We need a tracked sludge dredging robot for customers who clean settling tanks and lined ponds without draining them or sending people in. We're a small firm building to order, about forty a year. Every customer's tank is different, so it has to arrive ready to couple to ordinary hoses, and their own fitter has to be able to keep it going. Tanks are up to 5 m deep. The floor is concrete or liner under packed sludge with stones in it, and we can't damage it.

In travelling position it has to stay within 1.85 m long, 1.0 m wide and 0.85 m high, and under 550 kg dry without tether. A crane puts it in and takes it out, and if it gets stuck we pull it back with 10 kN on a line. It should clear a strip at least 650 mm wide, work right down to the floor and lift its front edge 250 mm over banks. Travel at 15 m/min, and creep at 3 or less while digging. I want 150 m³/h of thin sludge in free flow, 25 m of head at shut-off, 3 bar in the wet end, and lumps of 30 mm going through. The operator must see the work, and everything must stop if the supply drops.

The pack ashore gives 30 kW of oil at 16 MPa: 45 L/min on M22x1.5 hoses, and 92 L/min on ISO 7241-A couplings. There's also 24 V for up to 170 W, and water at 20 bar on G3/4. Discharge is a 4-inch cam coupling. It's IP68, and stands outdoors between jobs from -5 to 50 °C. We have a general fabrication and machine shop with welding and painting, plus the usual outside suppliers for castings, forgings, mouldings, heat treatment, plating, rubber, electronics and hydraulics.

---

**1. What the floor and the sludge ask**

I load the robot at 587 kg: about 507 kg of pieces and 80 kg of oil inside. With a grip of 0.8, the tracks can push 587 × 9.81 × 0.8 = 4.6 kN into the front lip. That is the digging load. The others are 10 kN on the recovery line, a stone that stops the digging tool, and 5 m of water, or 0.05 MPa.

**2. Where the pump stands**

A pump ashore would have to suck. At 150 m³/h a 100 mm hose runs at 5.3 m/s, and 20 m of it loses about 6 m of head (friction factor 0.02) out of the 10 m that the atmosphere gives. So the pump rides on the robot, directly behind the digging head, and pushes.

A plain suction mouth would not break packed sludge. Two spirals of opposite hand feed it to the middle of an 830 mm hood, and six water jets loosen it ahead of them. The hood is 822 mm wide inside.

**3. Tracks that push until they slip**

Rubber belts, 230 mm wide on an 882 mm wheelbase, spread the weight to 5.8 kN / (2 × 0.23 × 0.882) = 14 kPa where the lugs sink in. On a hard floor the lugs alone bear, on about 0.09 m², which makes it about 64 kPa. Four wheels with patches of 150 × 100 mm would press about 96 kPa into a liner. These are averages: the head's weight puts the centre of gravity about 180 mm ahead of the tracks' middle, so the front of the belts presses about 2.2 times as hard.

- Slipping both tracks takes 2.3 kN × 0.12 m = 276 N m each. An 80 cm³ motor gives 204 N m at 16 MPa even without losses. The 315 cm³ orbital motors are rated at 450 N m and carry the sprockets directly.
- At 135 degrees/s the belt runs at 17 m/min, for about 7 L/min. A tenth of that flow gives the creeping feed.
- Counterbalance valves hold the tracks when the spools centre.
- Rollers and idlers are acetal on sealed stainless bearings. The idler goes back 45 mm for fitting the belt and forward 15 mm for tension.

**4. Lifting the head against its own bite**

The head with its slurry is about 258 kg. Taken at 350 mm from the pivot, that is 0.9 kN m. The lip push acts 392 mm below the pivot when the lip touches the floor, and adds 1.8 kN m in the same sense, so the need is 2.7 kN m.

One 50/25 cylinder pulls 23.6 kN on at least 112 mm, or 2.6 kN m before losses: too little. Two give 5.3 kN m and are rated at 3.5. They pull on 20 mm thick rockers at the tips of two fixed forks. The range is 10 degrees down, which puts the lip below floor level, and 30 up, which raises it 305 mm from its travelling height.

**5. A digging drive that survives stones**

A 160 cm³ motor through a 1.5:1 bevel gearbox turns the spirals at 100 rpm on 24 L/min. It is rated at 300 N m, with a 430 N m peak set by a 14 MPa limit. The gearbox hangs between the spirals, which keeps the drive inside the overall width.

One 30 mm shaft in 420 stainless runs through the gearbox and both spirals. With 26 mm left under a key seat, the peak gives 16 × 430,000 / (π × 26³) = 125 MPa. Bending and the key seat's notch have yet to be added, and the steel's hardening set to suit. Each spiral thrusts outward on a circlip, so equal thrusts cancel in the shaft. The gearbox's tapered bearings take the remainder, 4.2 kN against 10 kN. The end bearings' outer rings slide in their caps and carry no thrust. The spirals clear the hood by 14 mm.

A stone held at a spiral's rim at full torque pushes 4.2 kN sideways on 146 mm of flight. If a third of the core's circumference bears that, the root of a 10 mm flight takes 6 × 4,200 × 146 / (96 × 10²) = 383 MPa, and about twice as much at a flight's end. A 4 mm flight would take 2,400 and bend. So the flights are 10 mm thick, in 450 HB wear steel, which yields above 1,000 MPa. The core tube's wall takes half of the moment to each side, 133 MPa in 12 mm; 4 mm would take 1,200, and 304 yields at 210. At a flight's end it is 266, which passes yield only at the wall's surface: the wall gives way as a whole at 1.5 × 210 = 315. All this takes a friction of 0.4 between stone and flight. At 0.2 the push is 7.0 kN. At a flight's end the core then takes 443 MPa and fails, and the flight passes yield at its surface, so the 14 MPa limit must come down or both and their welds get thicker before release.

The 309L weld yields above 300 MPa, far below the flight. So each face gets a 10 mm fillet, whose 7 mm throat takes 4,200 × 146 / (96 × 10 × 7) = 91 MPa, and 182 at a flight's end. Where the core's outer end leaves no room for the outer fillet, the flight's root is bevelled and welded through. Welding softens the wear steel beside it, so a stone is to be jammed at a flight's end on the first robot.

**6. Pump, grate and outlet**

The 220 mm impeller at 2,200 rpm has a tip speed of 25 m/s. At 0.45 u²/g it should give about 29 m at shut-off. A 40 cm³ piston motor takes the 92 L/min and is rated at 90 N m, against an estimated 62 N m in free flow.

The grate's gaps are 35 mm and the pump passes 38 mm, so a round lump that enters can leave; a long one may still jam. Casing and impeller are sand-cast 42CrMo4, hardened after machining. A double silicon carbide seal runs in an oil chamber. A short hose and a stay let the 4-inch coupling follow the head.

**7. A valve housing that ignores depth**

An air-filled box would carry 0.05 MPa × 574 × 596 mm = 17 kN on its lid at 5 m, and would float the tail. I fill it with oil. Two 2.5 L bladders keep the oil 0.05 to 0.12 bar above the water outside. About 90 L swells by 0.063 L/K, or 4.7 L from -10 to 65 °C.

Five proportional valves stand on one manifold. At full speed they take 43.5 of the 45 L/min. One 30 W coil in each makes 150 W; lamps and camera add 16 W.

**8. Jets, sight and hoses**

Six 3 mm nozzles at 20 bar pass about 125 L/min. A 25/16 cylinder swings their tube from 10 degrees up to 30 down. Water enters the tube from the side between two O-rings, so it makes no end thrust. The camera clamps to this tube and swings with it. It looks forward, and can be set 30 degrees up or down; two lamps sit on the housing. Head hoses leave through the front wall, and track and lift hoses through the floor.

**9. How it is made at forty a year**

- Housing, forks, hood: laser-cut 304, bent or rolled, and welded. No tooling to pay back.
- Chassis: box tube and plate in S355, welded and painted, with two zinc anodes.
- Pin holes: reamed in line through the weldments.
- Shafts, hubs, caps: turned; bearing journals of the auger and pump shafts ground.
- Flights: sectors laser-cut from 10 mm wear steel, pressed to pitch and welded to the core with 309L wire.
- Pump casing and impeller: sand cast, since the volute and vanes are curved passages.
- Bought: belts, motors, gearbox, cylinders, valves, bladders, seals, camera, lamps and couplings.

**10. Order of assembly and service**

1. Weld and paint the chassis; fit idlers, motors, sprockets, rollers and belts.
2. Fit the manifold in the housing and bolt the housing on; add the driver board and front frame.
3. Fit gearbox, motor and jet tube to the hood. Set in the spirals and push the shaft through from the right.
4. Slide on the caps with their lip seals, then draw on the end bearings by their inner rings. Fit circlips and covers.
5. Build the pump on the bench and bolt it on. Pin the head and cylinders to the forks.
6. Connect the outlet and hoses, close the lid, fill and bleed.

An end bearing comes out after its cover, circlip and cap, with the spirals left in place.

**11. Check against the brief**

- Size: met, about 1,640 × 900 × 745 mm in travelling position. Fully raised, the head makes it longer and the camera reaches about 890 mm.
- Mass: to be checked. The pieces add up to about 507 kg, which leaves 43 kg for the shoe and for what the lifting points, pump stays and spirals may gain; add these up once they are drawn, and weigh the first one.
- Strip: not shown in packed sludge; 822 mm inside the hood, 742 mm over the spirals. The middle 242 mm has no flights and relies on the jets, so the flights dig only 500 mm. Packed sludge there is to be tested; if it stays, the middle needs cutters. The tracks span 860 mm, so their outer 19 mm run on uncleared sludge.
- Floor contact and 250 mm lift: met, as the lip reaches 20 mm below floor level and its lift is 305 mm. But the pump's duct is then only about 73 mm up, so what bank the robot can cross is to be worked out.
- Speed: 15 m/min is met by calculation, at 17. Creeping is to be tested: a tenth of the flow gives 1.7 m/min, but the motors then turn at only about 2 rpm and may run unevenly; if so, smaller motors with reduction gears must replace them.
- Flow and head: to be tested; I expect about 180 m³/h and 29 m.
- Lumps of 30 mm: met, 35 mm at the grate.
- 3 bar wet end, 20 bar jets, 10 kN recovery pull: to be tested.
- Crane: not met yet. Each rear eye of the four is sized for 3.2 kN with the jerk, but on uneven slings two opposite ones can carry the whole robot: at the 550 kg allowed and 80 kg of oil, 6.2 kN before the jerk. All four, their welds, and the plates, bolts and pins by which the chassis hangs from them must be worked out for that, with a factor of 4 to breaking, and proof-loaded.
- Oil flow: met, 43.5 L/min. 170 W at 24 V: not shown; about 166 W, and up to 24 V × 0.1 A = 2.4 W for the board's logic, leave 1.6 W for the leak probe and the 24 V return to the pack, whose draws are to be measured. With the pump in free flow, 92 L/min at 11 MPa and 43.5 at 16 take 28.5 of the 30 kW, but the 11 MPa is an estimate, to be measured; everything at full pressure at once would take 36, so the pack must limit that.
- Couplings: met for M22x1.5, G3/4 and the 4-inch cam. The ISO 7241-A ones are 3/4 inch for pressure, 1 inch for return and 3/8 inch for the motor's drain, which needs its own unpressurised line to tank; the buyer has yet to confirm these.
- IP68 at 5 m: to be tested, above all the lip seals.
- Outdoor range: met for the housing's oil, as the bladders cover -10 to 65 °C; the jet water must be drained before frost.
- Stop on lost supply: not met by the robot alone. Without 24 V the spools centre and the load-holding valves close, but the pump and the jets have no control valve aboard, so their oil and water must be cut ashore, by spring-return valves that the pack holds open only while 24 V comes back from the robot. To be tested with the pack.
- Sight of the work: to be tested; a camera and lamps are fitted, but stirred sludge may hide the head, and then a sonar must be added, and power found for it.
- Upkeep by the customer's fitter: to be tried on the first robot; bearings, seals and belts are bought pieces, but a new flight needs welding.
- Floor damage: not met on liner yet; the lugs press about 64 kPa on a hard floor, and about 2.2 times that at the front, and the steel lip can reach below floor level and cut. It needs a broad polyurethane shoe, and the rams a limit on their downward push, both to be worked out and, like the lugs, tested on liner; the shoe may dig less well.

Trade-offs I accept, and one point that I don't:

- The flights rust where the sludge scours off their paint, and the stainless hood hastens it; they are replaced once the root is under 9 mm.
- Not accepted, but open: the pump may nod on the hood at about 40 Hz, close to its 37 Hz running speed. Every impeller is balanced, spares included, but the pump's stays must also be stiffened and the frequency worked out again, with slurry in the pump.
- Cast steel wears faster than high-chromium iron.
- There is no clean-out hatch; a blocked grate is cleared from the hood. Hands there are among the spirals, under a head held up only by oil. So two steel trestles for 5 kN each come in the box, with a hollow top that fits the hood's round back and is 230 mm high at its lowest. Fully raised, that back is 240 mm above the ground; on firm ground the trestles are pushed in from the sides by long handles, one under each end of the hood, so that nobody reaches under the head, and it is let down onto them. Then the pack's main switch is padlocked off, and the water shut with a lockable G3/4 ball valve, also in the box. Where the switch takes no padlock, the oil hoses are uncoupled.

The stronger lifting points, the auger's lower pressure limit or thicker spirals, the lip's shoe, the rams' limit, the stiffer pump stays, the trestles, the ball valve and the 24 V return to the pack are not in the model below yet. They and the cut-off valves ashore hold up its release.

design.py (build123d, millimetres) builds the pieces and their assembly, and ends with product, the parts list, where each made piece names the folder of its shop programs. Its other words: bodies: what moves as one, the first standing still; joins: how the copies of a body hold; joints: a tree, each at 0 in the pose drawn; loops: pins that close a linkage; couples: gears, screws, belts and cables; cables: drawn only; order: each copy with the way it comes from, and how far; show: about six seconds of the product at work; digs: goes into the ground; carries: the load of its use; yearly: how many are made in a year; spec: the ratings, loads, sizes and flows of such a product; drives: what moves each axis; tools: tool points with their payload; tolerances: datums, sizes and fits that matter, by piece. Part 1 of 5:

FILE: design.py
"""Tracked sludge dredging robot: rubber tracks, sealed valve housing, and a lifting auger head with slurry pump and jet tube."""
from functools import cache
from math import acos, asin, atan2, copysign, cos, degrees, dist, hypot, pi, radians, sin, sqrt, tan

from build123d import *

# +x is forward, +y left, z up. Pairs are listed right side first.
SIDES = (-1, 1)
LEAD_IN = 0.5
RUN = 0.05  # play of a running or slip fit, taken off the shaft
PRESS = 0.04  # interference of a bush
BEARING_FIT, PLASTIC_FIT, SHAFT_FIT = 0.02, 0.1, 0.01  # interference of an outer ring in metal and in acetal, and of an inner ring that turns
JOINT_T, JOINT_GAP = 2, 1.7  # flat gaskets and pads, free and squeezed
RING_LEAD, RING_LEAD_ANGLE = 2, 20  # lead-in of a bore that an O-ring enters, ISO 3601-2
RING_FLARE = RING_LEAD * tan(radians(RING_LEAD_ANGLE))
RING_GROOVE_W, RING_GROOVE_DEPTH = 3.3, 2


def polar(centre, r, angle):
    return centre[0] + r * cos(radians(angle)), centre[1] + r * sin(radians(angle))


def turned(point, centre, angle):
    return polar(centre, dist(point, centre), degrees(atan2(point[1] - centre[1], point[0] - centre[0])) + angle)


def heading(a, b):
    return degrees(atan2(b[1] - a[1], b[0] - a[0]))


# ---------------------------------------------------------------- undercarriage
TRACK_Y, TRACK_W = 315, 230
TRACK_PITCH, TRACK_LINKS, SPROCKET_TEETH = 84, 30, 9
WHEEL_Z, WHEEL_R, BELT_T, BELT_EDGE, RIDGE_W, RIDGE_H = 150, 112, 20, 10, 36, 4
LUG = [(-28, 20), (2, 20), (0, 42), (20, 58), (20, 75), (-4, 90), (-10, 113), (-34, 113), (-29, 79), (-13, 67), (-28, 55)]
HORN_Y, HORN_W, HORN_H, HORN_TAPER = 23, 12, 24, 2  # guide horns and sprocket pockets
SPROCKET_X = -590
IDLER_X = SPROCKET_X + (TRACK_LINKS - SPROCKET_TEETH) * TRACK_PITCH / 2
SPROCKET_T, TOOTH_H, TOOTH_ROOT, TOOTH_TIP = 20, 15, 34, 16
HUB_D, HUB_SEAT, HUB_FROM, HUB_TO, HUB_CAP_L, HUB_CAP_T, HUB_CAP_BORE = 72, 60, -41, 16, 56, 10, 28
HUB_BAND_D, HUB_BAND_W, HUB_BAND_Z = 75, 12, 38
MOTOR_SHAFT, MOTOR_KEY, SAE_A_SPIGOT, SAE_A_PCD = 32, 10, 82.5, 106.4  # SAE A four-bolt flange
BEAM_W, BEAM_H, BEAM_Z, BEAM_FROM, BEAM_TO, BOX_WALL = 80, 120, 138, -452, 130, 3
GUIDE_SIZE, GUIDE_SKI = 30, 45  # a bar under each beam runs between the belt's horns
MOTOR_PLATE_T, MOTOR_PLATE_R = 12, 74
ROLLER_XS, ROLLER_D, ROLLER_W, ROLLER_GAP = (-420, -195, 30), 132, 54, 56
ROLLER_Z = WHEEL_Z - WHEEL_R + ROLLER_D / 2
CARRIER_X, CARRIER_D, CARRIER_PLATE_T = -150, 64, 8
CARRIER_Z = WHEEL_Z + WHEEL_R - CARRIER_D / 2
AXLE_D, JOURNAL_D, BEARING_D, ROLLER_BEARING_W, ROLLER_SEAT = 25, 20, 47, 20.6, 17  # bearing 3204
CLIP_GROOVE_D, CLIP_GROOVE_W, CLIP_T, ROLLER_SEAL_D, LIP_SEAL_W = 49.5, 1.85, 1.75, 40, 7  # circlip DIN 472, lip seal and end cap
IDLER_W, IDLER_EDGE = 32, 2
# The idler's hub holds two of the rollers' bearings, each behind a lip seal that runs on a spacer
IDLER_HUB_D, IDLER_HUB_W, IDLER_SPACER_D, IDLER_SPACER_L = 60, 72, 28, (BEAM_W - 2 * ROLLER_BEARING_W) / 3
# The wheel is of the rollers' acetal; it slips onto the hub and is bolted to its flange, so that nothing closes the bearings' seats
IDLER_FLANGE_D, IDLER_FLANGE_T, IDLER_PCD, LARGE_WASHER_T = 104, 8, 88, 2
SET_BACK, TAKE_UP = 45, 15  # the idler's travel; set back, it gives 90 of slack, and the horns need 75 to cross its rim
IDLER_FORK_T, IDLER_FORK_LAP, TENSION_T, TENSION_LUG_X, TENSION_LUG_W, TENSION_PITCH, JACK_L = 6, 75, 20, 200, 20, 27, 100
TENSION_LUG_T, JACK_OUT = 24, 14  # the jack screw stands so far off the fork that a spanner goes round its head and its nut
LUG_SCREWS = [(0, k * TENSION_PITCH) for k in (-0.5, 0.5, 1.5)]
SLIDE_BACK, SLIDE_FRONT, SLIDE_H = 26, 20, 34
CROSS_XS, CROSS_SIZE = ((ROLLER_XS[0] + ROLLER_XS[1]) / 2, (ROLLER_XS[1] + ROLLER_XS[2]) / 2), 70
RISER_Y, RISER_L, RISER_T, RISER_R, RISER_FLANGE, RISER_BOLT_IN, RISER_BOLTS = 185, 510, 4, 8, 72, 55, (-235, 0, 235)
RISER_Z = WHEEL_Z + CROSS_SIZE / 2
NOSE_T, NOSE_BOLTS = 12, [(y, z) for y in (-160, 0, 160) for z in (255, 315)]
# The tether's cable grip and the recovery line are shackled to an eye on a drawbar, which also carries the anodes
DRAWBAR_Z = WHEEL_Z + CROSS_SIZE
DRAWBAR_END, DRAWBAR_PLATE_T, TOW_T, TOW_L, TOW_R, TOW_HOLE = -586, 12, 15, 118, 32, 32
ANODE_AT, ANODE_D, ANODE_T, ANODE_SEAT = 44, 70, 18, 9

# ---------------------------------------------------------------- housing
WALL_T, WALL_R, FLOOR_T, FLOOR_Z = 3, 4, 5, 345
HALF_L, HALF_W, WALL_H, BEVEL = 372, 383, 120, 85  # inside the sheets
CORNER_L, CORNER_W = 150, 85
HOUSING_X = -HALF_L - WALL_T
DECK_Z = FLOOR_Z + FLOOR_T
MITRE = CORNER_L * CORNER_W / (CORNER_L + CORNER_W)  # how far up the bevels a corner plate's apex lies
KNEE = WALL_H - WALL_R * tan(radians(22.5))
WALL_BEND = (WALL_T, WALL_R, 45, KNEE)
RIM_L, RIM_W, RIM_BAND, RIM_T, RIM_Z = 2 * (HALF_L - BEVEL), 2 * (HALF_W - BEVEL), 25, 20, 571
GASKET_T, GASKET_SQUEEZE, LID_T, LID_EDGE, LID_ROW, LID_THREAD = 4, 0.8, 5, 12, 6, 14
LID_Z = RIM_Z + GASKET_T - GASKET_SQUEEZE
LID_HOLES = [((RIM_L - 2 * LID_EDGE) * (i / (LID_ROW - 1) - 0.5), (RIM_W - 2 * LID_EDGE) * (j / (LID_ROW - 1) - 0.5))
             for i in range(LID_ROW) for j in range(LID_ROW) if {i, j} & {0, LID_ROW - 1}]
PILLAR_D, PILLAR_GAP, BOSS_THREAD = 22, 1, 16  # two pillars stay the lid against the floor
LAMP_Y, LAMP_UP, LAMP_D, GLAND_Y = 245, 56, 72, -176
UNION_Z, UNION_YS = 388, (-20, 25, 70, 160)
TETHER_Y = 250  # oil unions on the rear bevel
SADDLE_X, SADDLE_BORE, SADDLE_W, SADDLE_T, SADDLE_BOLT, SADDLE_PAD_W, SADDLE_PAD_T = -570, 120, 40, 5, 86, 30, 12  # for the discharge hose
SADDLE_PAD_L, BLEED_X, BLEED_D = 90, -32, 10  # a bleed plug in each pad
# The robot is lifted by the head's two eyes and by two on the rear bevel, above its centre of gravity. Each is the tongue of a rib that is welded
# into the bevel's slot, down the rear wall, and to the floor over a riser
LIFT_EYE_OUT, LIFT_EYE_R, LIFT_EYE_HOLE, LIFT_RIB_T, LIFT_RIB_W, LIFT_RIB_FOOT, LIFT_SLOT_PLAY = 20, 24, 20, 8, 30, (-530, -470), 0.4
FLOOR_UNIONS = [(-660, y) for y in (-165, -125, 125, 165)] + [(-160, -60), (-110, -90)]  # tracks, then lift
# The housing runs full of hydraulic oil, about 90 L or 80 kg, so that it doesn't float the tail. Two spring-loaded bladders, open to the water behind
# their diaphragms, keep the oil 0.05 to 0.12 bar over the pressure outside, so that no wall bears the depth and a leak goes outward.
# Oil is pumped in through the filler's check valve until it runs clear from the bleed plugs. These are closed, and at 20 C another 2 L are pumped in,
# of the 5 L that the bladders take; at 0.063 L/K they then cover -10 to 65 C. A relief valve lets a burst hose's flow out.
# Water that leaks in sinks to the probe and the drain, which is flush with the floor
FILLER_Y, RELIEF_Y, RELIEF_D, RELIEF_BORE = -108, 108, 33, 24
BLADDERS, BLADDER_D, BLADDER_H = [(-215, s * 222) for s in SIDES], 170, 180
SUMP, SUMP_D, SUMP_H = (-700, -60), 36, 14
PROBE, PROBE_REACH, PROBE_GAP, PROBE_FOOT = (-440, 0), 26, 1, 4
HOSE_WAY_Y, HOSE_WAY_Z, HOSE_WAY_D = 75, 278, 70
BOSS_D, BOSS_H = 26, 24
MANIFOLD_X, MANIFOLD_L, MANIFOLD_W, MANIFOLD_H = HOUSING_X, 300, 90, 71  # manifold, valves and board
MANIFOLD_BOLTS, MANIFOLD_THREAD = [(x, y) for x in (-33, 33) for y in (-75, 75)], 21  # it stands on the floor, bolted from below through bonded seals
STATIONS = [(-100, -1), (-50, 1), (0, 1), (50, 1), (100, -1)]  # y, and the way its two work ports face
VALVE_BOLTS = [(-21.5, -15.5), (19, -16.25), (19, 16.25), (-21.5, 15.5)]  # ISO 4401 size 03
VALVE_AB, VALVE_PT, VALVE_PORT, PORT_DEPTHS, PORT_D, PORT_DRILL = 8.75, 10.4, 6.5, (13, 41), 16, 14.5
GALLERY_X, GALLERY_DEPTH, GALLERY_SLANT, CROSS_DRILL = 14, 55, 10, 7
SUPPLY_D, SUPPLY_BORE = 22, 14  # M22x1.5 for the whole 45 L/min, which then runs at 5 m/s
# The ports are to ISO 9974-1: each has a spot face, cut with its thread, for the soft seal in the collar of its stud or plug
PORT_THREAD, SPOT_DEPTH, SPOT_D, COLLAR_D, COLLAR_H = 14, 1, {PORT_D: 23, SUPPLY_D: 28}, {PORT_D: 21.8, SUPPLY_D: 26.8}, 3
MODULE_H, VALVE_H, VALVE_SCREW_L = 40, 42, 130  # each station has a plate that holds the load, a compensator's plate, and the valve
CASE_X, CASE_L, CASE_W, CASE_H, CASE_R, CASE_WALL, CASE_FLOOR, CASE_LID_T = -566, 132, 192, 54, 8, 14, 10, 10
CASE_BOLTS, CASE_THREAD, BONDED_T = [(0, -55), (0, 55)], 12, 1.5
CASE_POSTS = [(i * (CASE_L - CASE_WALL) / 2, j * (CASE_W - CASE_WALL) / 2) for i in (-1, 0, 1) for j in (-1, 0, 1) if i or j]
BOARD_L, BOARD_W, BOARD_T, BOARD_Z, STANDOFF_STUD = 96, 156, 1.6, 22, 5
BOARD_HOLES = [(x, y) for x in (-43, 43) for y in (-73, 73)]
GLANDS = [(x, y) for x in (36, -36) for y in (-52, -26, 0, 26, 52)]

# ---------------------------------------------------------------- front frame and linkage
FRONT_X, FRONT_T, FRONT_LOW = 3, 12, 232
FORK_Y, FORK_GAP, FORK_T = 218, 40, 10
FORK_BOTTOM, FORK_BEAM, FORK_TOP, FORK_ROOT_TO, FORK_EYE_R, FORK_WEB_T = 340, 370, 424, 68, 32, 8
FORK_OUT = FORK_GAP / 2 + FORK_T
FORK_KNEE_T, FORK_KNEE_TO = 8, 290  # a knee on each fork's inner side carries the head's moment past the track
ROOT_PIN, PIVOT, ROD_PIN, UPPER_PIN, LOWER_PIN = (46, 388), (368, 392), (399, 542), (506, 474), (467, 346)
PIN_D, PIN_HEAD_D, PIN_HEAD_H, BUSH_D, BUSH_COLLAR = 20, 36, 5, 25, 38
FLAG_T, FLAG_R, FLAG_ANGLE, PIN_FLAT = 4, 38, -81, 13  # a flag lies against a flat on each pivot pin's head, and keeps it from turning in the fork
FLAG_SCREW = polar(PIVOT, FLAG_R, FLAG_ANGLE)
ROCKER_T, SIDE_PLAY = 20, 0.2
# Rockers and rams float sideways in their forks, and the bushes are bored wide before pressing, for the plates' and welds' errors
LINK_PLAY, BUSH_BORE = 0.75, PIN_D + 0.15
LIFT_RANGE = (-10, 30)
RAM_LENGTH, RAM_ANGLE = dist(ROOT_PIN, ROD_PIN), heading(ROOT_PIN, ROD_PIN)
RAM_TRAVEL = [dist(ROOT_PIN, turned(ROD_PIN, PIVOT, a)) - RAM_LENGTH for a in LIFT_RANGE[::-1]]
RAM_BORE, RAM_D, RAM_ROD, RAM_FROM, RAM_TO, RAM_PORTS, RAM_PORT_H = 50, 60, 25, 42, 228, (72, 192), 40
CLEVIS_W, CLEVIS_GAP, CLEVIS_R, CLEVIS_SLOT, CLEVIS_ROOT, CLEVIS_L, CLEVIS_NECK = 44, 24, 22, 54, 8.5, 80, 15
EYE, EYE_R, EYE_HOLE, BRACKET_TOP, BRACKET_NOSE = (562, 538), 43, 48, 514, 688

# ---------------------------------------------------------------- head
AUGER = (696, 269)
HOOD_R, HOOD_T, HOOD_W = 210, 4, 830
HOOD_IN = HOOD_W / 2 - HOOD_T
ROOF_SLOPE, ROOF_L, SOLE_SLOPE, SOLE_L = 11, 166, 2, 187
HOOD_WRAP = 180 - ROOF_SLOPE + SOLE_SLOPE
ROOF = polar(AUGER, HOOD_R, 90 + ROOF_SLOPE)
SOLE = polar(AUGER, HOOD_R, 270 + SOLE_SLOPE)
NOZZLE_PITCH, NOZZLES, NOTCH_W, NOTCH_DEPTH, NOZZLE_DIP = 133, 6, 48, 60, 55
NOZZLE_YS = [NOZZLE_PITCH * (k - (NOZZLES - 1) / 2) for k in range(NOZZLES)]
DRIVE_LEAN, SEAT_W, SEAT_T, SEAT_TOP, SEAT_BOLT, SEAT_WINDOW = 27, 150, 20, 214, 52, 21.2
GEARBOX_W, GEARBOX_SIDE, GEARBOX_RATIO, GEARBOX_INPUT_D = 130, 120, 1.5, 50
# Motor and gearbox are piloted in the seat's one bore, each behind an O-ring, and the motor's shaft enters the gearbox's hollow input
GEARBOX_FLANGE_D, GEARBOX_FLANGE_T, GEARBOX_PCD, SEAT_SINK, SEAT_SINK_D, SEAT_SPIGOT_H, SEAT_GROOVE_Z, AUGER_MOTOR_SHAFT_L = 130, 16, 110, 11, 17.5, 9, 5, 58
SEAT_UNDER = SEAT_TOP - SEAT_T
RIB_T, RIB_R, RIB_ALONG, RIB_END = 8, 170, 100, 205  # two ribs spread the seat's moment round the hood, and end behind the jets
SHAFT_D, SHAFT_END_D, SHAFT_SHOULDER, END_BEARING_D, END_BEARING_W, KEY_W, KEY_H, KEY_DEPTH = 30, 25, 397, 52, 15, 8, 7, 4
GEARBOX_KEY, SPIRAL_KEY = (38, 63), (116, 80)  # middle and length of the keys on each side
# One shaft runs through the gearbox and both spirals. Each spiral thrusts outward on a washer and a circlip DIN 471, so that the two thrusts cancel
# in the shaft. What is left, 4.2 kN with a stone on one side, draws the other spiral's hub against the gearbox's output and its tapered roller bearings.
THRUST_WASHER_T, THRUST_GROOVE_D, THRUST_GROOVE_W, THRUST_CLIP_T = 2.5, 28.6, 1.6, 1.5
# The inner ring of each 1205 is tight on a journal ground to 25 k5, between the shoulder and a circlip DIN 471.
# Its outer ring slides in the cap's greased bore of 52 H7, so that it bears no thrust
END_JOURNAL_D, CAP_BORE = SHAFT_END_D + SHAFT_FIT, END_BEARING_D + 0.02
END_JOURNAL_LIMITS, CAP_BORE_LIMITS = (0.002, 0.011), (0, 0.03)  # k5 and H7 to ISO 286
END_GROOVE_D, END_GROOVE_W, END_CLIP_T, END_LAND, END_RELIEF_D, LIP_LEAD = 23.9, 1.3, 1.2, 2.5, 24.6, 1.5
DRAW_THREAD, DRAW_DEPTH = 10, 22  # a fitting screw in each tapped end draws the bearing on by its inner ring
SPIRAL_HUB_L, SPIRAL_HUB_OUT, SPIRAL_RING_L, SPIRAL_RING_OUT = 82, 17, 25, 4
CORE_D, CORE_WALL, FLIGHT_R, FLIGHT_T, FLIGHT_PITCH, FLIGHT_ARC, FLIGHTS, FLIGHT_CLOCK = 92, 12, 192, 10, 135, 160, 4, 272
CORE_FROM, CORE_L, FLIGHT_FROM = 92, 280, 126
FLIGHT_GAP = 0.2  # degrees, the root gap of the butt welds between a spiral's segments
CAP_D, CAP_T, CAP_PCD, CAP_CUP_D, CAP_CUP_L = 136, 5, 110, 70, 28
# Each cap is bored through, so that its bearing goes on after its lip seal. It is packed with waterproof grease, and shut by a cover on an O-ring
CAP_COVER_T, COVER_SEAL_D, COVER_SEAL_CORD, COVER_GROOVE_W = 3, 58, 2.5, 4
CAP_FLOAT, CAP_WASHER_T = 4, 4  # the caps' holes are so much wider, so that each finds its shaft before the nuts are drawn
JET_ALONG, JET_UP, JET_D, JET_WALL, JET_HALF, JET_RANGE = 120, 51, 42, 5, 356, (-10, 30)
JET = polar(polar(ROOF, JET_ALONG, ROOF_SLOPE), JET_UP, 90 + ROOF_SLOPE)
BLOCK_L, BLOCK_H, BLOCK_W, BLOCK_Y, BLOCK_BOLT, BLOCK_EDGE = 80, 96, 44, 366, 24, 1.5
JET_JOURNAL, JET_BUSH_D, JET_BUSH_LAND, JET_SPIGOT, JET_COLLAR, JET_PLAY = 30, 36, 20, 40, 8, 0.25
WATER_D, WATER_PITCH, WATER_BORE, WATER_THREAD, WATER_PORT = 26.44, 1.814, 19, 13, 16  # G3/4 to ISO 228, for 125 L/min at 7 m/s
HOSE_WINDOW = (48, 26, 162, 149)  # y, width and the two angles round the auger
LEVER_PIN, TRUNNION, LEVER_T, LEVER_Y, SMALL_PIN, ROD_EYE_W = (653, 553), (781, 399), 15, 15, 12, 14
HANGER_T, HANGER_Y, KEEPER_W, KEEPER_T, KEEPER_BOLT, TRUNNION_IN, LEVER_SPARE = 8, 32, 22, 4, 14, 9.5, 45
HANGER_OUT = HANGER_Y + HANGER_T / 2
SWING_LENGTH, SWING_ANGLE, SWING_SIDE = dist(TRUNNION, LEVER_PIN), heading(TRUNNION, LEVER_PIN), 54
SWING_TRAVEL = [dist(TRUNNION, turned(LEVER_PIN, JET, -a)) - SWING_LENGTH for a in JET_RANGE]
# The camera clamps onto the jet tube for work; its cable takes the hole beside the right lamp.
CAMERA, CAMERA_D, CAMERA_AIM, CAMERA_STOP_R, CHEEK_T, CHEEK_SCREW = (776, 646), 80, 30, 24, 12, 38

# ---------------------------------------------------------------- pump
PUMP_X, DUCT_Z, DUCT_W, DUCT_T, DUCT_SIDE_T, DUCT_BACK, DUCT_SLOPE = 313, 76, 200, 4, 6, 239, 4
GRATE_BARS, GRATE_DEPTH = 4, 30  # their gaps are 35, and the pump passes 38
GRATE_PITCH = (DUCT_W + DUCT_SIDE_T) / (GRATE_BARS + 1)
BASE_Z, BASE_T, WEAR_T, INLET_D = 148, 8, 6, 134
WEAR_Z = BASE_Z + BASE_T + WEAR_T
CASING_Z = WEAR_Z + JOINT_GAP
CASING_H, ROOM_H, CASING_WALL, CASING_FLANGE, CASING_FLANGE_T, CASING_THREAD, DRAFT = 75, 57, 8, 28, 12, 11, 2
LEAN = tan(radians(DRAFT))
SCROLL = [((3, 3), 150), ((-3, 3), 156)]  # the volute's two arcs, tangent to each other; it is nearly round, with a wide gap at the cutwater
OUTLET, OUTLET_D, OUTLET_PCD, OUTLET_FLANGE_D, OUTLET_FLANGE_T = (-108, -107), 100, 132, 120, 10
OUTLET_PIPE_D, OUTLET_PIPE_WALL, OUTLET_PIPE_L, ADAPTER_L, OUTLET_BEND_R = 108, 3, 60, 92, 100
# The bend that carries the coupling stands on a short hose, and is stayed to the front plate. At any lift its leg keeps within 12 degrees of level,
# and the discharge hose stays clear of the lid and slides in its saddle
OUTLET_HOSE_D, OUTLET_HOSE_FREE, OUTLET_HOSE_GRIP, OUTLET_LEAN, CLAMP_W, CLAMP_T, CUFF_SQUEEZE = 120, 230, 40, 8, 24, 1, 0.6
BARB_ZS, BARB_W, BARB_ROOT = (32, 40, 48), 3, 106.5
STAY_ROOT, STAY_L, STAY_ANGLE, STAY_T, STAY_R, STAY_PIN, STAY_SHOULDER, STAY_THREAD, POST_LAP = (26, 486), 102, 47, 8, 13, 10, 10, 13, 40
STAY_TIP, STAY_BUSH_D = polar(STAY_ROOT, STAY_L, STAY_ANGLE), 12  # bush ISO 3547
CASING_BOLTS = [polar(c, r + 18, a) for (c, r), angles in zip([*SCROLL, (OUTLET, OUTLET_D / 2)], [(265, 300, 337), (23, 76, 130, 180), (225,)])
                for a in angles]
OUTLET_BOLTS = [polar(OUTLET, OUTLET_PCD / 2, 90 * k) for k in range(4)]
IMPELLER_D, VANE_H, VANE_T, VANES, SHROUD_T, IMPELLER_HUB_D, IMPELLER_HUB_H, TIP_GAP = 220, 44, 10, 3, 8, 46, 44, 1
BACK_VANE_H, BACK_VANE_T, BACK_VANES, SHIM_T = 4, 8, 6, 1  # back vanes take the thrust off; more shims close the tip gap as the vanes wear
CEILING_Z, TOWER_Z = CASING_Z + ROOM_H, CASING_Z + CASING_H
TOWER_D, TOWER_TOP_T, TOWER_WAIST, TOWER_H, TOWER_FLANGE_D, TOWER_FLANGE_T, TOWER_PCD = 146, 22, 108, 136, 182, 16, 164
TOWER_SPIGOT, TOWER_SPIGOT_H = 120, 10
# A double face seal runs in an oil chamber, which the seal plate closes below. The drain, at the back, is level with the chamber's floor, under the lower face.
# With the pump upright, oil is filled to the lip of the filler, OIL_OVER above the upper face; a dome round that face's seat then keeps 18 cm3 of air
# for the oil's 4 cm3 of expansion
CHAMBER_D, CHAMBER_PLUG, PLATE_BOSS, PLATE_STEP, PLATE_RECESS_D, PLATE_RECESS_H = 90, 10, 104, 4, 60, 14
SEAT_BOSS_D, DOME_W, DOME_H, OIL_OVER = 56, 16, 8, 3
SEAL_D, SEAL_SEAT_D, SEAL_SEAT_H, SEAL_HEAD_H, SEAL_LIP = 32, 48, 7, 28, 3
SEAL_HEAD_Z = CEILING_Z + PLATE_RECESS_H + SEAL_LIP + SEAL_SEAT_H
# Bore, diameter and width of the 3307, which holds the shaft down, and of the 6209, which holds it up against the motor's spigot
LOWER_BEARING, UPPER_BEARING, END_FLOAT = (35, 80, 34.9), (45, 85, 19), 0.2
SLEEVE_D, SLEEVE_BORE = 82, 72  # between their outer rings
ISO_SPIGOT, ISO_PCD, ISO_SPIGOT_H = 100, 125, 8  # ISO 3019-2 flange 100 B4
DRIVE_D, DRIVE_L, PUMP_KEY_L = 25, 40, 36
BEND_Z, BEND, BARREL_D, BARREL_L, PORT_BLOCK, COUPLER_Y = 50, 24, 124, 120, (58, 120, 54), 31
IMPELLER_H = BACK_VANE_H + SHROUD_T + VANE_H
IMPELLER_TOP = WEAR_Z + TIP_GAP + IMPELLER_H
PUMP_SHAFT_Z = IMPELLER_TOP - IMPELLER_HUB_H + 1
PUMP_MOTOR_Z = TOWER_Z + TOWER_H
LOWER_BEARING_Z = SEAL_HEAD_Z + SEAL_HEAD_H + SEAL_SEAT_H + 8
UPPER_BEARING_Z = PUMP_MOTOR_Z - ISO_SPIGOT_H - END_FLOAT - UPPER_BEARING[2]
CLEAR = {4: 4.5, 5: 5.5, 6: 6.6, 8: 9, 10: 11, 12: 13.5, 16: 16.5, 20: 20.5}
PITCH = {3: 0.5, 4: 0.7, 5: 0.8, 6: 1, 8: 1.25, 10: 1.5, 12: 1.75, 20: 2.5}


# ================================================================ sketches and features that many pieces share
def outline(*corners):
    """A face inside a band laid anticlockwise round circles (x, y, r): r = 0 is a sharp corner, r < 0 a hollow one."""
    runs = []
    for (x0, y0, r0), (x1, y1, r1) in zip(corners, corners[1:] + corners[:1]):
        lean = (r0 - r1) / hypot(x1 - x0, y1 - y0)
        normal = degrees(atan2(y1 - y0, x1 - x0) - acos(round(lean) if abs(lean) > 1 - 1e-9 else lean))
        runs.append((polar((x0, y0), r0, normal), polar((x1, y1), r1, normal), normal))
    with BuildSketch() as sketch:
        with BuildLine():
            for (x, y, r), (_, arrive, before), (leave, end, after) in zip(corners, runs[-1:] + runs[:-1], runs):
                if r:
                    sweep = (after - before) % 360 if r > 0 else -((before - after) % 360)
                    ThreePointArc(arrive, polar((x, y), r, before + sweep / 2), leave)
                if dist(leave, end) > 1e-4:
                    Line(leave, end)
        make_face()
    return sketch.sketch


def sharp(*points):
    return [(x, y, 0) for x, y in points]


def ring_of(diameter, count, first=0):
    return [polar((0, 0), diameter / 2, first + 360 * k / count) for k in range(count)]


def plate(shape, t, *holes):
    """A plate of that outline, t thick about z = 0, with rows of round holes (diameter, centres)."""
    with BuildPart() as part:
        with BuildSketch():
            add(shape)
            for d, centres in holes:
                with Locations(*centres):
                    Circle(d / 2, mode=Mode.SUBTRACT)
        extrude(amount=t / 2, both=True)
    return part.part


def round_body(*steps, bore=(), edge=LEAD_IN):
    """A body of revolution about z from outside steps (diameter, from, to) and bores (diameter, from, to), its outer edges chamfered."""
    with BuildPart() as part:
        with BuildSketch(Plane.XZ) as half:
            for rows, mode in ((steps, Mode.ADD), (bore, Mode.SUBTRACT)):
                for d, z0, z1 in rows:
                    with Locations((0, z0)):
                        Rectangle(d / 2, z1 - z0, align=Align.MIN, mode=mode)
            face = half.face()
            proud = [v for v in half.vertices() if v.X > 0 and sum(face.is_inside((v.X + a, v.Y + b, 0)) for a in (-0.01, 0.01) for b in (-0.01, 0.01)) == 1]
            if edge:
                chamfer(proud, edge)
        revolve(axis=Axis.Z)
    return part.part


def drilled(mouth, way, d, depth, pilot=None, pilot_depth=None):
    """The room of a blind hole with its drill point; a tapped one is d wide for depth, then as wide as its tap drill."""
    r, end = (pilot or d) / 2, pilot_depth or depth
    with BuildPart() as room:
        with BuildSketch(Plane.XZ):
            Polygon((0, 0), (d / 2, 0), (d / 2, depth), *([(r, depth), (r, end)] if pilot else []), (0, end + r * tan(radians(20))), align=None)
        revolve(axis=Axis.Z)
    return Plane(mouth, z_dir=way) * room.part


def tap_drill(d, pitch=None):
    return round(d - (pitch or PITCH[d]) + 0.01, 1)


def tapped(mouth, way, d, depth, pitch=None):
    return drilled(mouth, way, d, depth, tap_drill(d, pitch), depth + 2 * (pitch or PITCH[d]))


def keyway(bore, width, start=-200):
    """The room of a hub's keyway to DIN 6885, toward +x, from that height up."""
    with BuildPart() as room:
        with Locations((0, 0, start)):
            Box(bore / 2 + 3.3, width, 400, align=(Align.MIN, Align.CENTER, Align.MIN))
    return room.part


def key_seat(d, z, length):
    """The room of a shaft's key seat to DIN 6885, toward +x."""
    with BuildPart() as room:
        with BuildSketch(Plane.YZ.offset(d / 2 - KEY_DEPTH)):
            with Locations((0, z)):
                SlotOverall(length, KEY_W, rotation=90)
        extrude(amount=KEY_H)
    return room.part


def groove(root, z, width, outside=None):
    """The room of a groove round a shaft, from z up."""
    return round_body(((outside or root) + 12, z, z + width), bore=[(root, z, z + width)], edge=0)


def seal_groove(d, z):
    """The room for an O-ring of 2.5 mm cord on a spigot of d."""
    return groove(d - 2 * RING_GROOVE_DEPTH, z - RING_GROOVE_W / 2, RING_GROOVE_W)


def ring_lead(d, z, way):
    """The room of an O-ring's lead-in, at the mouth of a bore of d that runs that way along z."""
    with BuildPart() as room:
        with Locations(Plane((0, 0, z), z_dir=(0, 0, way))):
            Cone(d / 2 + RING_FLARE, d / 2, RING_LEAD, align=UP)
    return room.part


def less(body, *rooms):
    with BuildPart() as part:
        add(body)
        add(list(rooms), mode=Mode.SUBTRACT)
    return part.part


def flange_plane(t, r, angle, knee):
    a = radians(angle)
    return Plane((0, knee + (r + t) * sin(a), (r + t) * (1 - cos(a))), x_dir=(1, 0, 0), z_dir=(0, -sin(a), cos(a)))


def folded(base, flange, width, t, r, angle, knee):
    """A sheet with one bend along x, which begins at y = knee and folds up; the flange's sketch starts at y = 0."""
    with BuildPart() as part:
        extrude(base, amount=t, dir=(0, 0, 1))
        with BuildSketch(Plane.XZ.offset(-knee)):
            Rectangle(width, t, align=(Align.CENTER, Align.MIN))
        revolve(axis=Axis((0, knee, t + r), (1, 0, 0)), revolution_arc=angle)
        with BuildSketch(flange_plane(t, r, angle, knee)):
            add(flange)
        extrude(amount=t)
    return part.part


def strip(width, length, *holes):
    """A rectangle from y = 0 up, with rows of round holes (diameter, centres)."""
    with BuildSketch() as sketch:
        Rectangle(width, length, align=(Align.CENTER, Align.MIN))
        for d, centres in holes:
            with Locations(*centres):
                Circle(d / 2, mode=Mode.SUBTRACT)
    return sketch.sketch


def hexagon(across, z0, z1):
    with BuildPart() as part:
        with BuildSketch(Plane.XY.offset(z0)):
            RegularPolygon(across / 2, 6, major_radius=False)
        extrude(amount=z1 - z0)
    return part.part


def box_tube(w, h, length):
    with BuildPart() as part:
        with BuildSketch(Plane.YZ):
            RectangleRounded(w, h, 2 * BOX_WALL)
            RectangleRounded(w - 2 * BOX_WALL, h - 2 * BOX_WALL, BOX_WALL, mode=Mode.SUBTRACT)
        extrude(amount=length / 2, both=True)
    return part.part


UP = (Align.CENTER, Align.CENTER, Align.MIN)
DOWN = (Align.CENTER, Align.CENTER, Align.MAX)

# ================================================================ undercarriage
BEAM_X = (BEAM_FROM + BEAM_TO) / 2


def make_track_beam():
    with BuildPart() as part:
        add(box_tube(BEAM_W, BEAM_H, BEAM_TO - BEAM_FROM))
        with BuildSketch(Plane.XZ):
            with Locations(*[(x - BEAM_X, ROLLER_Z - BEAM_Z) for x in ROLLER_XS]):
                Circle(AXLE_D / 2)
        extrude(amount=BEAM_W, both=True, mode=Mode.SUBTRACT)
    return part.part


def box_cap(w, h, t):
    with BuildSketch() as shape:
        RectangleRounded(w - BOX_WALL, h - BOX_WALL, 1.5 * BOX_WALL)
    return plate(shape.sketch, t)


def make_beam_cap():
    return box_cap(BEAM_W, BEAM_H, BOX_WALL)


def make_guide_bar():
    half = (BEAM_TO - BEAM_FROM - GUIDE_SIZE) / 2
    with BuildPart() as part:
        add(box_tube(GUIDE_SIZE, GUIDE_SIZE, 2 * half + GUIDE_SIZE))
        for s in SIDES:
            split(bisect_by=Plane((s * half, 0, 0), z_dir=(-s * cos(radians(GUIDE_SKI)), 0, sin(radians(GUIDE_SKI)))))
    return part.part


def make_cross_member():
    return box_tube(CROSS_SIZE, CROSS_SIZE, 2 * TRACK_Y - BEAM_W)


DRAWBAR_L = CROSS_XS[0] + CROSS_SIZE / 2 - DRAWBAR_END


def make_drawbar():
    return box_tube(CROSS_SIZE, CROSS_SIZE, DRAWBAR_L)


def make_drawbar_plate():
    return box_cap(CROSS_SIZE, CROSS_SIZE, DRAWBAR_PLATE_T)


def make_tow_eye():
    return plate(outline((-TOW_L, 0, TOW_R), *sharp((0, -TOW_R), (0, TOW_R))), TOW_T, (TOW_HOLE, [(-TOW_L, 0)]), (CLEAR[8], [(-ANODE_AT, 0)]))


def make_anode():
    return round_body((ANODE_D, 0, ANODE_T), bore=[(CLEAR[8], 0, ANODE_T), (24, ANODE_SEAT, ANODE_T)], edge=2)


def make_motor_plate():
    lap = ROLLER_XS[0] + 70 - SPROCKET_X
    shape = outline((0, 0, MOTOR_PLATE_R), (120, -26, 8), (lap - 8, -14, 8), (lap - 8, 28, 8), (140, 30, 14))
    return plate(shape, MOTOR_PLATE_T, (SAE_A_SPIGOT, [(0, 0)]), (CLEAR[12], ring_of(SAE_A_PCD, 4, 45)))


def make_idler_fork():
    back, lug = BEAM_TO - IDLER_FORK_LAP - IDLER_X, TENSION_LUG_X - IDLER_X
    with BuildSketch() as shape:
        add(outline((back + 6, -38, 6), (50, -24, 20), (22, 14, 30), (lug, LUG_SCREWS[-1][1], 12), (back + 6, 38, 6)))
        with Locations(((TAKE_UP - SET_BACK) / 2, 0)):
            SlotCenterToCenter(SET_BACK + TAKE_UP, JOURNAL_D + 0.4, mode=Mode.SUBTRACT)
    return plate(shape.sketch, IDLER_FORK_T, (6, [(lug, y) for _, y in LUG_SCREWS]))


def make_tension_lug():
    with BuildPart() as part:
        with Locations(LUG_SCREWS[1]):
            Box(TENSION_LUG_W, 2 * TENSION_PITCH + TENSION_LUG_W, TENSION_LUG_T, align=UP)
        with Locations(*LUG_SCREWS):
            Hole(CLEAR[6] / 2)
        with Locations(Plane.YZ * Pos(0, JACK_OUT)):
            Hole(8 / 2)
    return part.part


def make_tension_slide():
    shape = outline(*sharp((-SLIDE_BACK, SLIDE_H / 2), (-SLIDE_BACK, -SLIDE_H / 2)), (SLIDE_FRONT - 8, 8 - SLIDE_H / 2, 8), (SLIDE_FRONT - 8, SLIDE_H / 2 - 8, 8))
    return plate(shape, TENSION_T, (JOURNAL_D, [(0, 0)]))


def make_carrier_plate():
    return plate(outline((0, 0, 24), (-30, -76, 6), (30, -76, 6)), CARRIER_PLATE_T, (AXLE_D, [(0, 0)]))


AXLE_SHOULDER = ROLLER_GAP + ROLLER_SEAT
AXLE_END = AXLE_SHOULDER + JOURNAL_D


def make_roller_axle():
    body = round_body((AXLE_D - 0.1, -AXLE_SHOULDER, AXLE_SHOULDER), (JOURNAL_D, -AXLE_END, AXLE_END))
    return less(body, *[tapped((0, 0, s * AXLE_END), (0, 0, -s), 8, 18) for s in SIDES])


def make_carrier_axle():
    body = round_body((AXLE_D - 0.1, BEAM_W / 2, AXLE_SHOULDER), (JOURNAL_D, AXLE_SHOULDER, AXLE_END))
    return less(body, tapped((0, 0, AXLE_END), (0, 0, -1), 8, 18))


def clip_groove(z):
    return round_body((CLIP_GROOVE_D, z, z + CLIP_GROOVE_W), edge=0)


def roller(d):
    """From the inside out: the lip seal's seat, a narrow gap round the axle, the bearing against its shoulder, and the circlip's groove."""
    bore = [(ROLLER_SEAL_D, 0, LIP_SEAL_W), (AXLE_D + 2, 0, ROLLER_SEAT), (40, ROLLER_SEAT - 3, ROLLER_SEAT), (BEARING_D - PLASTIC_FIT, ROLLER_SEAT, ROLLER_W)]
    return less(round_body((d, 0, ROLLER_W), bore=bore, edge=1), clip_groove(ROLLER_SEAT + ROLLER_BEARING_W))


def make_roller():
    return roller(ROLLER_D)


def make_carrier_roller():
    return roller(CARRIER_D)


def make_roller_cap():
    return round_body((BEARING_D + 0.2, 0, LIP_SEAL_W), bore=[(BEARING_D - 5, 0, LIP_SEAL_W - 2)])


IDLER_BOLTS = ring_of(IDLER_PCD, 4)


def make_idler():
    with BuildPart() as part:
        add(round_body((2 * WHEEL_R, -IDLER_W / 2, IDLER_W / 2), bore=[(IDLER_HUB_D, -IDLER_W / 2, IDLER_W / 2)], edge=IDLER_EDGE))
        with Locations(*IDLER_BOLTS):
            Hole(CLEAR[8] / 2)
    return part.part


def make_idler_hub():
    end, land, seat = IDLER_HUB_W / 2, IDLER_SPACER_L / 2, BEARING_D - BEARING_FIT
    with BuildPart() as part:
        add(round_body((IDLER_HUB_D - RUN, -end, end), (IDLER_FLANGE_D, IDLER_W / 2, IDLER_W / 2 + IDLER_FLANGE_T),
                       bore=[(40, -end, end), (seat, -end, -land), (seat, land, end)]))
        with Locations(*IDLER_BOLTS):
            Hole(8 / 2)
    return part.part


IDLER_AXLE_END = BEAM_W / 2 + IDLER_FORK_T + TENSION_T - 1


def make_idler_axle():
    body = round_body((JOURNAL_D - 0.02, -IDLER_AXLE_END, IDLER_AXLE_END))
    return less(body, *[tapped((0, 0, s * IDLER_AXLE_END), (0, 0, -s), 8, 18) for s in SIDES])


def make_idler_spacer():
    return round_body((IDLER_SPACER_D, -IDLER_SPACER_L / 2, IDLER_SPACER_L / 2), bore=[(JOURNAL_D + 0.2, -IDLER_SPACER_L, IDLER_SPACER_L)])


def make_sprocket():
    with BuildSketch() as shape:
        Circle(WHEEL_R)
        with PolarLocations(0, SPROCKET_TEETH, 180):
            add(outline((WHEEL_R - 4, -TOOTH_ROOT / 2, 0), (WHEEL_R + TOOTH_H - 4, 4 - TOOTH_TIP / 2, 4), (WHEEL_R + TOOTH_H - 4, TOOTH_TIP / 2 - 4, 4),
                        (WHEEL_R - 4, TOOTH_ROOT / 2, 0)))
    return plate(shape.sketch, SPROCKET_T, (HUB_SEAT + 0.4, [(0, 0)]), (44, ring_of(144, 6)))


def make_sprocket_hub():
    body = round_body((HUB_SEAT, HUB_FROM, HUB_TO), (HUB_D, SPROCKET_T / 2, HUB_TO), bore=[(MOTOR_SHAFT, HUB_FROM, HUB_TO)])
    return less(body, keyway(MOTOR_SHAFT, MOTOR_KEY))


def make_hub_cap():
    with BuildPart() as part:
        add(round_body((HUB_D + 8, 0, HUB_CAP_L), edge=1))
        add(groove(HUB_BAND_D, HUB_BAND_Z, HUB_BAND_W), mode=Mode.SUBTRACT)
        with Locations((0, 0, HUB_CAP_L)):
            CounterBoreHole(CLEAR[8] / 2, HUB_CAP_BORE / 2, HUB_CAP_L - HUB_CAP_T)
    return part.part


def make_hub_plug():
    return round_body((HUB_CAP_BORE + 0.2, -10, 0), (HUB_CAP_BORE + 6, 0, 1.5), bore=[(HUB_CAP_BORE - 3, -10, -0.5)], edge=0.3)


RISER_KNEE = FLOOR_Z - RISER_Z - RISER_T - RISER_R
RISER_BEND = (RISER_T, RISER_R, 90, RISER_KNEE)
RISER_X = FRONT_X - NOSE_T - RISER_L / 2


def make_riser():
    web = strip(RISER_L, RISER_KNEE, (80, [(x, RISER_KNEE / 2) for x in (-165, -55, 55, 165)]))
    flange = strip(RISER_L, RISER_FLANGE - RISER_T - RISER_R, (CLEAR[10], [(x, RISER_BOLT_IN - RISER_T - RISER_R) for x in RISER_BOLTS]))
    return folded(web, flange, RISER_L, *RISER_BEND)


def make_nose_plate():
    shape = outline(*[(y, z, 6) for y, z in ((-RISER_Y + 3, FRONT_LOW - 14), (RISER_Y - 3, FRONT_LOW - 14), (RISER_Y - 3, FLOOR_Z - 12),
                                             (-RISER_Y + 3, FLOOR_Z - 12))])
    return plate(shape, NOSE_T, (12, NOSE_BOLTS), (HOSE_WAY_D, [(s * HOSE_WAY_Y, HOSE_WAY_Z) for s in SIDES]))


def track_station(run):
    """The frame at that run along the pitch line, from the rear end over the top: x along the belt, z out of it, the origin on its inner face."""
    r, span = SPROCKET_TEETH * TRACK_PITCH / 2 / pi, IDLER_X - SPROCKET_X
    run = (run + pi * r / 2) % (TRACK_LINKS * TRACK_PITCH)
    half, run = divmod(run, pi * r + span)
    x, angle = max(run - pi * r, 0) - span / 2, degrees(min(run / r, pi)) - 180
    return Rot(0, 180 * half, 0) * Pos(x, 0, 0) * Rot(0, angle, 0) * Pos(0, 0, WHEEL_R)

def make_track():
    span, stations = IDLER_X - SPROCKET_X, range(TRACK_LINKS)
    with BuildPart() as link:
        with BuildSketch(Plane.XY.offset(2)):
            Polygon(*LUG, align=None)
            mirror(about=Plane.XZ)
        extrude(amount=WHEEL_Z - WHEEL_R)
        with BuildSketch(Plane.YZ):
            Polygon((-TRACK_W / 2, 0), (TRACK_W / 2, 0), (TRACK_W / 2, BELT_T), (TRACK_W / 2 - 36, 2 * BELT_T), (36 - TRACK_W / 2, 2 * BELT_T),
                    (-TRACK_W / 2, BELT_T), align=None)
        extrude(amount=TRACK_PITCH, both=True, mode=Mode.INTERSECT)
    with BuildPart() as horn:
        with BuildSketch(Plane.XZ):
            Polygon((-17, 3), (-8, -HORN_H), (8, -HORN_H), (17, 3), align=None)
        extrude(amount=HORN_W / 2, both=True)
        with BuildSketch(Plane.YZ):
            root, tip = HORN_W / 2, HORN_W / 2 - HORN_TAPER
            Polygon((-root, 3), (-tip, -HORN_H), (tip, -HORN_H), (root, 3), align=None)
        extrude(amount=TRACK_PITCH / 2, both=True, mode=Mode.INTERSECT)
    with BuildPart() as pocket:
        with BuildSketch(Plane.XZ):
            Polygon((-24, -6), (24, -6), (12, TOOTH_H + 2), (-12, TOOTH_H + 2), align=None)
        extrude(amount=SPROCKET_T / 2 + 2, both=True)
    with BuildPart() as part:
        half = [(TRACK_W / 2, 0), (TRACK_W / 2, BELT_EDGE), (TRACK_W / 2 - 45, BELT_T), (RIDGE_W / 2, BELT_T), (RIDGE_W / 2 - 3, BELT_T + RIDGE_H)]
        for side in (Rot(0, 0, 0), Rot(0, 180, 0)):
            with BuildSketch(Plane(side * Plane.YZ.offset(span / 2).location * Pos(0, WHEEL_R)), mode=Mode.PRIVATE) as section:
                Polygon(*half, *[(-y, z) for y, z in half[::-1]], align=None)
            revolve(section.sketch, Axis((side * Pos(span / 2, 0, 0)).position, (0, 1, 0)), 180)
            extrude(section.sketch, span, dir=(side * Pos(-1, 0, 0)).position)
        cores = [track_station((k + 0.5) * TRACK_PITCH) for k in stations]
        add([core * lug for core in cores for lug in link.solids()] + [core * Pos(0, s * HORN_Y, 0) * horn.part for core in cores for s in SIDES])
        add([track_station(k * TRACK_PITCH) * pocket.part for k in stations], mode=Mode.SUBTRACT)
        with BuildSketch(Plane.XZ):
            SlotCenterToCenter(span, 2 * WHEEL_Z + 20)
            SlotCenterToCenter(span, 2 * WHEEL_Z - 0.04, mode=Mode.SUBTRACT)
        extrude(amount=TRACK_W, both=True, mode=Mode.SUBTRACT)
    return part.part


MOTOR_FACE = BEAM_W / 2 + MOTOR_PLATE_T
MOTOR_TIP = MOTOR_FACE + HUB_TO - 1
TRACK_PORTS = [(52, 0, -105), (52, 0, -145)]


def make_track_motor():
    with BuildPart() as part:
        with BuildSketch():
            RectangleRounded(106, 106, 14)
        extrude(amount=-22)
        add(round_body((SAE_A_SPIGOT - RUN, -5, 7), (96, -80, -5), (102, -185, -80), bore=[(MOTOR_SHAFT + 8.2, -60, 7)], edge=1))
        with Locations((32, 0, -125)):
            Box(40, 56, 76)
        with Locations(*ring_of(76, 6)):
            add(hexagon(15, -191, -184))
        with Locations(*ring_of(SAE_A_PCD, 4, 45)):
            Cylinder(6, 22, align=DOWN, mode=Mode.SUBTRACT)
        Cylinder(MOTOR_SHAFT / 2 + 4.1, 60, align=DOWN, mode=Mode.SUBTRACT)
        add([drilled(p, (-1, 0, 0), PORT_D, 14) for p in TRACK_PORTS], mode=Mode.SUBTRACT)
    return part.part


def keyed_shaft(d, key, shoulder_d, back, shoulder, tip):
    """A bought drive's shaft with its fitted key, toward +x."""
    with BuildPart() as part:
        add(round_body((shoulder_d, back, shoulder), (d - 0.02, shoulder, tip)))
        with BuildSketch(Plane.YZ):
            with Locations((0, (shoulder + tip) / 2)):
                SlotOverall(tip - shoulder - 4, key - 0.02, rotation=90)
        extrude(amount=d / 2 + 3)
    return part.part


def make_track_motor_shaft():
    return less(keyed_shaft(MOTOR_SHAFT, MOTOR_KEY, MOTOR_SHAFT + 8, -59.9, MOTOR_FACE + HUB_FROM, MOTOR_TIP), drilled((0, 0, MOTOR_TIP), (0, 0, -1), 8, 18))


# ================================================================ housing
def make_floor():
    a, b, out = HALF_L + WALL_T, HALF_W + WALL_T, 1
    corners = [(a, b - CORNER_W - 2 * out), (a - CORNER_L - 2 * out, b)]
    corners += [(-x, y) for x, y in corners[::-1]]
    shape = outline(*sharp(*corners, *[(-x, -y) for x, y in corners]))
    return plate(shape, FLOOR_T, (CLEAR[10], [(x - HOUSING_X, y) for x, y in HOUSING_BOLTS] + [(MANIFOLD_X + x - HOUSING_X, y) for x, y in MANIFOLD_BOLTS]),
                 (CLEAR[16], [(x - HOUSING_X, y) for x, y in FLOOR_UNIONS + BLADDERS]), (SUPPLY_D + 1, [(SUMP[0] - HOUSING_X, SUMP[1])]))


HOUSING_BOLTS = [(RISER_X + x, s * (RISER_Y - RISER_BOLT_IN)) for x in RISER_BOLTS for s in SIDES]


def wall(half, widest, top, wall_holes=(), bevel_holes=(), slots=()):
    """A wall with its bevel: half as wide as half below the bend, as widest at the corner plate's apex, and as top at the rim."""
    start = WALL_H - KNEE
    right = [(half, 0), (widest, MITRE * sqrt(2) - start), (top, BEVEL * sqrt(2) - start)]
    with BuildSketch() as bevel:
        Polygon(*right, *[(-x, y) for x, y in right[::-1]], align=None)
        for d, centres in bevel_holes:
            with Locations(*centres):
                Circle(d / 2, mode=Mode.SUBTRACT)
        for centre in slots:
            with Locations(centre):
                Rectangle(LIFT_RIB_T + LIFT_SLOT_PLAY, 2 * LIFT_EYE_R + LIFT_SLOT_PLAY, mode=Mode.SUBTRACT)
    return folded(strip(2 * half, KNEE, *wall_holes), bevel.sketch, 2 * half, *WALL_BEND)


def make_side_wall():
    return wall(HALF_L - CORNER_L, HALF_L - MITRE, RIM_L / 2)


def make_front_wall():
    return wall(HALF_W - CORNER_W, HALF_W - MITRE, RIM_W / 2, [(CLEAR[16], [(-y, UNION_Z - DECK_Z) for y in UNION_YS])],
                [(CLEAR[20], [(s * LAMP_Y, LAMP_UP) for s in SIDES]), (CLEAR[16], [(-GLAND_Y, LAMP_UP)])])


def make_rear_wall():
    holes = [(SUPPLY_D + 0.5, [(s * TETHER_Y, LAMP_UP) for s in SIDES]), (CLEAR[16], [(0, LAMP_UP), (FILLER_Y, LAMP_UP)]), (RELIEF_D + 0.5, [(RELIEF_Y, LAMP_UP)])]
    return wall(HALF_W - CORNER_W, HALF_W - MITRE, RIM_W / 2, [], holes, [(s * RISER_Y, LAMP_UP) for s in SIDES])


def off_rear_bevel(along, out):
    """A point in side view, that far up the rear bevel from its fittings, and that far out from its inner face."""
    return polar(polar((HOUSING_X - HALF_L, DECK_Z + WALL_H), WALL_H - KNEE + LAMP_UP + along, 45), out, 135)


LIFT_EYE = off_rear_bevel(0, WALL_T + LIFT_EYE_OUT)


def make_lifting_rib():
    wall_x, (heel, toe), r = HOUSING_X - HALF_L, LIFT_RIB_FOOT, LIFT_EYE_R
    shape = outline(*sharp((wall_x, DECK_Z), (wall_x + LIFT_RIB_W, DECK_Z)), (wall_x + LIFT_RIB_W + 20, DECK_Z + WALL_H - 20, -20),
                    *sharp((heel, DECK_Z), (toe, DECK_Z), off_rear_bevel(r + 12, 0), off_rear_bevel(r, 0)), (*LIFT_EYE, r),
                    *sharp(off_rear_bevel(-r, 0), off_rear_bevel(6 - LAMP_UP, 0), (wall_x, DECK_Z + KNEE - 6)))
    return plate(shape, LIFT_RIB_T, (LIFT_EYE_HOLE, [LIFT_EYE]))


def make_corner_plate():
    length = hypot(CORNER_L, CORNER_W)
    return plate(outline(*sharp((0, 0), (length, 0), (length, WALL_H), (length * (1 - MITRE / CORNER_L), WALL_H + MITRE), (0, WALL_H))), WALL_T)


SIDE_RIM_HOLES = [(x, RIM_BAND / 2 - LID_EDGE) for x, y in LID_HOLES if y > RIM_W / 2 - RIM_BAND and abs(x) < RIM_L / 2 - RIM_BAND]
END_RIM_HOLES = [(y, RIM_BAND / 2 - LID_EDGE) for x, y in LID_HOLES if x > RIM_L / 2 - RIM_BAND]


def rim_bar(length, holes):
    with BuildPart() as part:
        Box(length, RIM_BAND, RIM_T)
        add([tapped((x, y, RIM_T / 2), (0, 0, -1), 8, LID_THREAD) for x, y in holes], mode=Mode.SUBTRACT)
    return part.part


def make_side_rim():
    return rim_bar(RIM_L - 2 * RIM_BAND, SIDE_RIM_HOLES)


def make_end_rim():
    return rim_bar(RIM_W, END_RIM_HOLES)


def make_lid_gasket():
    with BuildSketch() as band:
        Rectangle(RIM_L, RIM_W)
        Rectangle(RIM_L - 2 * RIM_BAND, RIM_W - 2 * RIM_BAND, mode=Mode.SUBTRACT)
    return plate(band.sketch, GASKET_T, (CLEAR[8], LID_HOLES))


def make_lid():
    with BuildSketch() as shape:
        RectangleRounded(RIM_L, RIM_W, 4)
    return plate(shape.sketch, LID_T, (CLEAR[8], LID_HOLES + [(SADDLE_X + BLEED_X - HOUSING_X, s * SADDLE_BOLT) for s in SIDES]))


def make_saddle_pad():
    with BuildSketch() as shape:
        Rectangle(SADDLE_PAD_L, SADDLE_PAD_W)
    return plate(shape.sketch, SADDLE_PAD_T, (10, [(0, 0)]), (BLEED_D, [(BLEED_X, 0)]))


def make_hose_saddle():
    r, end = (SADDLE_BORE + SADDLE_T) / 2, SADDLE_BOLT + SADDLE_PAD_W / 2
    rise, foot = SADDLE_BORE / 2 - SADDLE_PAD_T, SADDLE_T / 2
    with BuildPart() as part:
        with BuildSketch(Plane.YZ):
            with BuildLine():
                for s in SIDES:
                    FilletPolyline((s * end, foot), (s * r, foot), (s * r, rise), radius=1.5 * SADDLE_T)
                CenterArc((0, rise), r, 0, 180)
            trace(line_width=SADDLE_T)
        extrude(amount=SADDLE_W / 2, both=True)
        with Locations(*[(0, s * SADDLE_BOLT, SADDLE_T) for s in SIDES]):
            Hole(CLEAR[10] / 2, SADDLE_T)
    return part.part


def make_sump_boss():
    return ring(SUPPLY_D, SUMP_D, SUMP_H)


def make_sump_plug():
    return less(round_body((SUPPLY_D, -12, 0), (27, 0, 4)), hexagon(10, -4, 4))


def make_bladder():
    # The oil enters at the top; the water reaches the spring's side through the stud
    with BuildPart() as part:
        add(round_body((BLADDER_D - 12, 6, BLADDER_H), edge=10))
        add([round_body((PORT_D, -FLOOR_T - 12, 0), (40, 0, 8)), round_body((BLADDER_D, BLADDER_H / 2 - 8, BLADDER_H / 2 + 8))])
        add([drilled((0, 0, -FLOOR_T - 12), (0, 0, 1), HOSE_BORE, 40), drilled((0, 0, BLADDER_H), (0, 0, -1), 20, 20)], mode=Mode.SUBTRACT)
    return part.part


def make_relief_valve():
    with BuildPart() as part:
        add([round_body((RELIEF_D, -16, 0), (38, 0, 30), (46, 30, 36)), hexagon(41, 0, 10)])
        add([round_body((RELIEF_BORE, -16, 10), edge=0), round_body((RELIEF_BORE + 6, 14, 28), edge=0)], mode=Mode.SUBTRACT)
        with BuildSketch(Plane.XY.offset(14)):
            Rectangle(46, 16)
            Rectangle(16, 46)
        extrude(amount=14, mode=Mode.SUBTRACT)
    return part.part


def make_pillar():
    return less(round_body((PILLAR_D, 0, LID_Z - PILLAR_GAP - DECK_Z), edge=0), tapped((0, 0, 0), (0, 0, 1), 10, BOSS_THREAD))


def make_floor_boss():
    return less(round_body((BOSS_D, 0, BOSS_H)), tapped((0, 0, BOSS_H), (0, 0, -1), 10, BOSS_THREAD))


def manifold_slants():
    """Mouth and direction of each station's P and T drilling, which lean toward their galleries."""
    return [((0, y + s * VALVE_PT, MANIFOLD_H), (s * sin(radians(GALLERY_SLANT)), 0, -cos(radians(GALLERY_SLANT)))) for y, _ in STATIONS for s in SIDES]
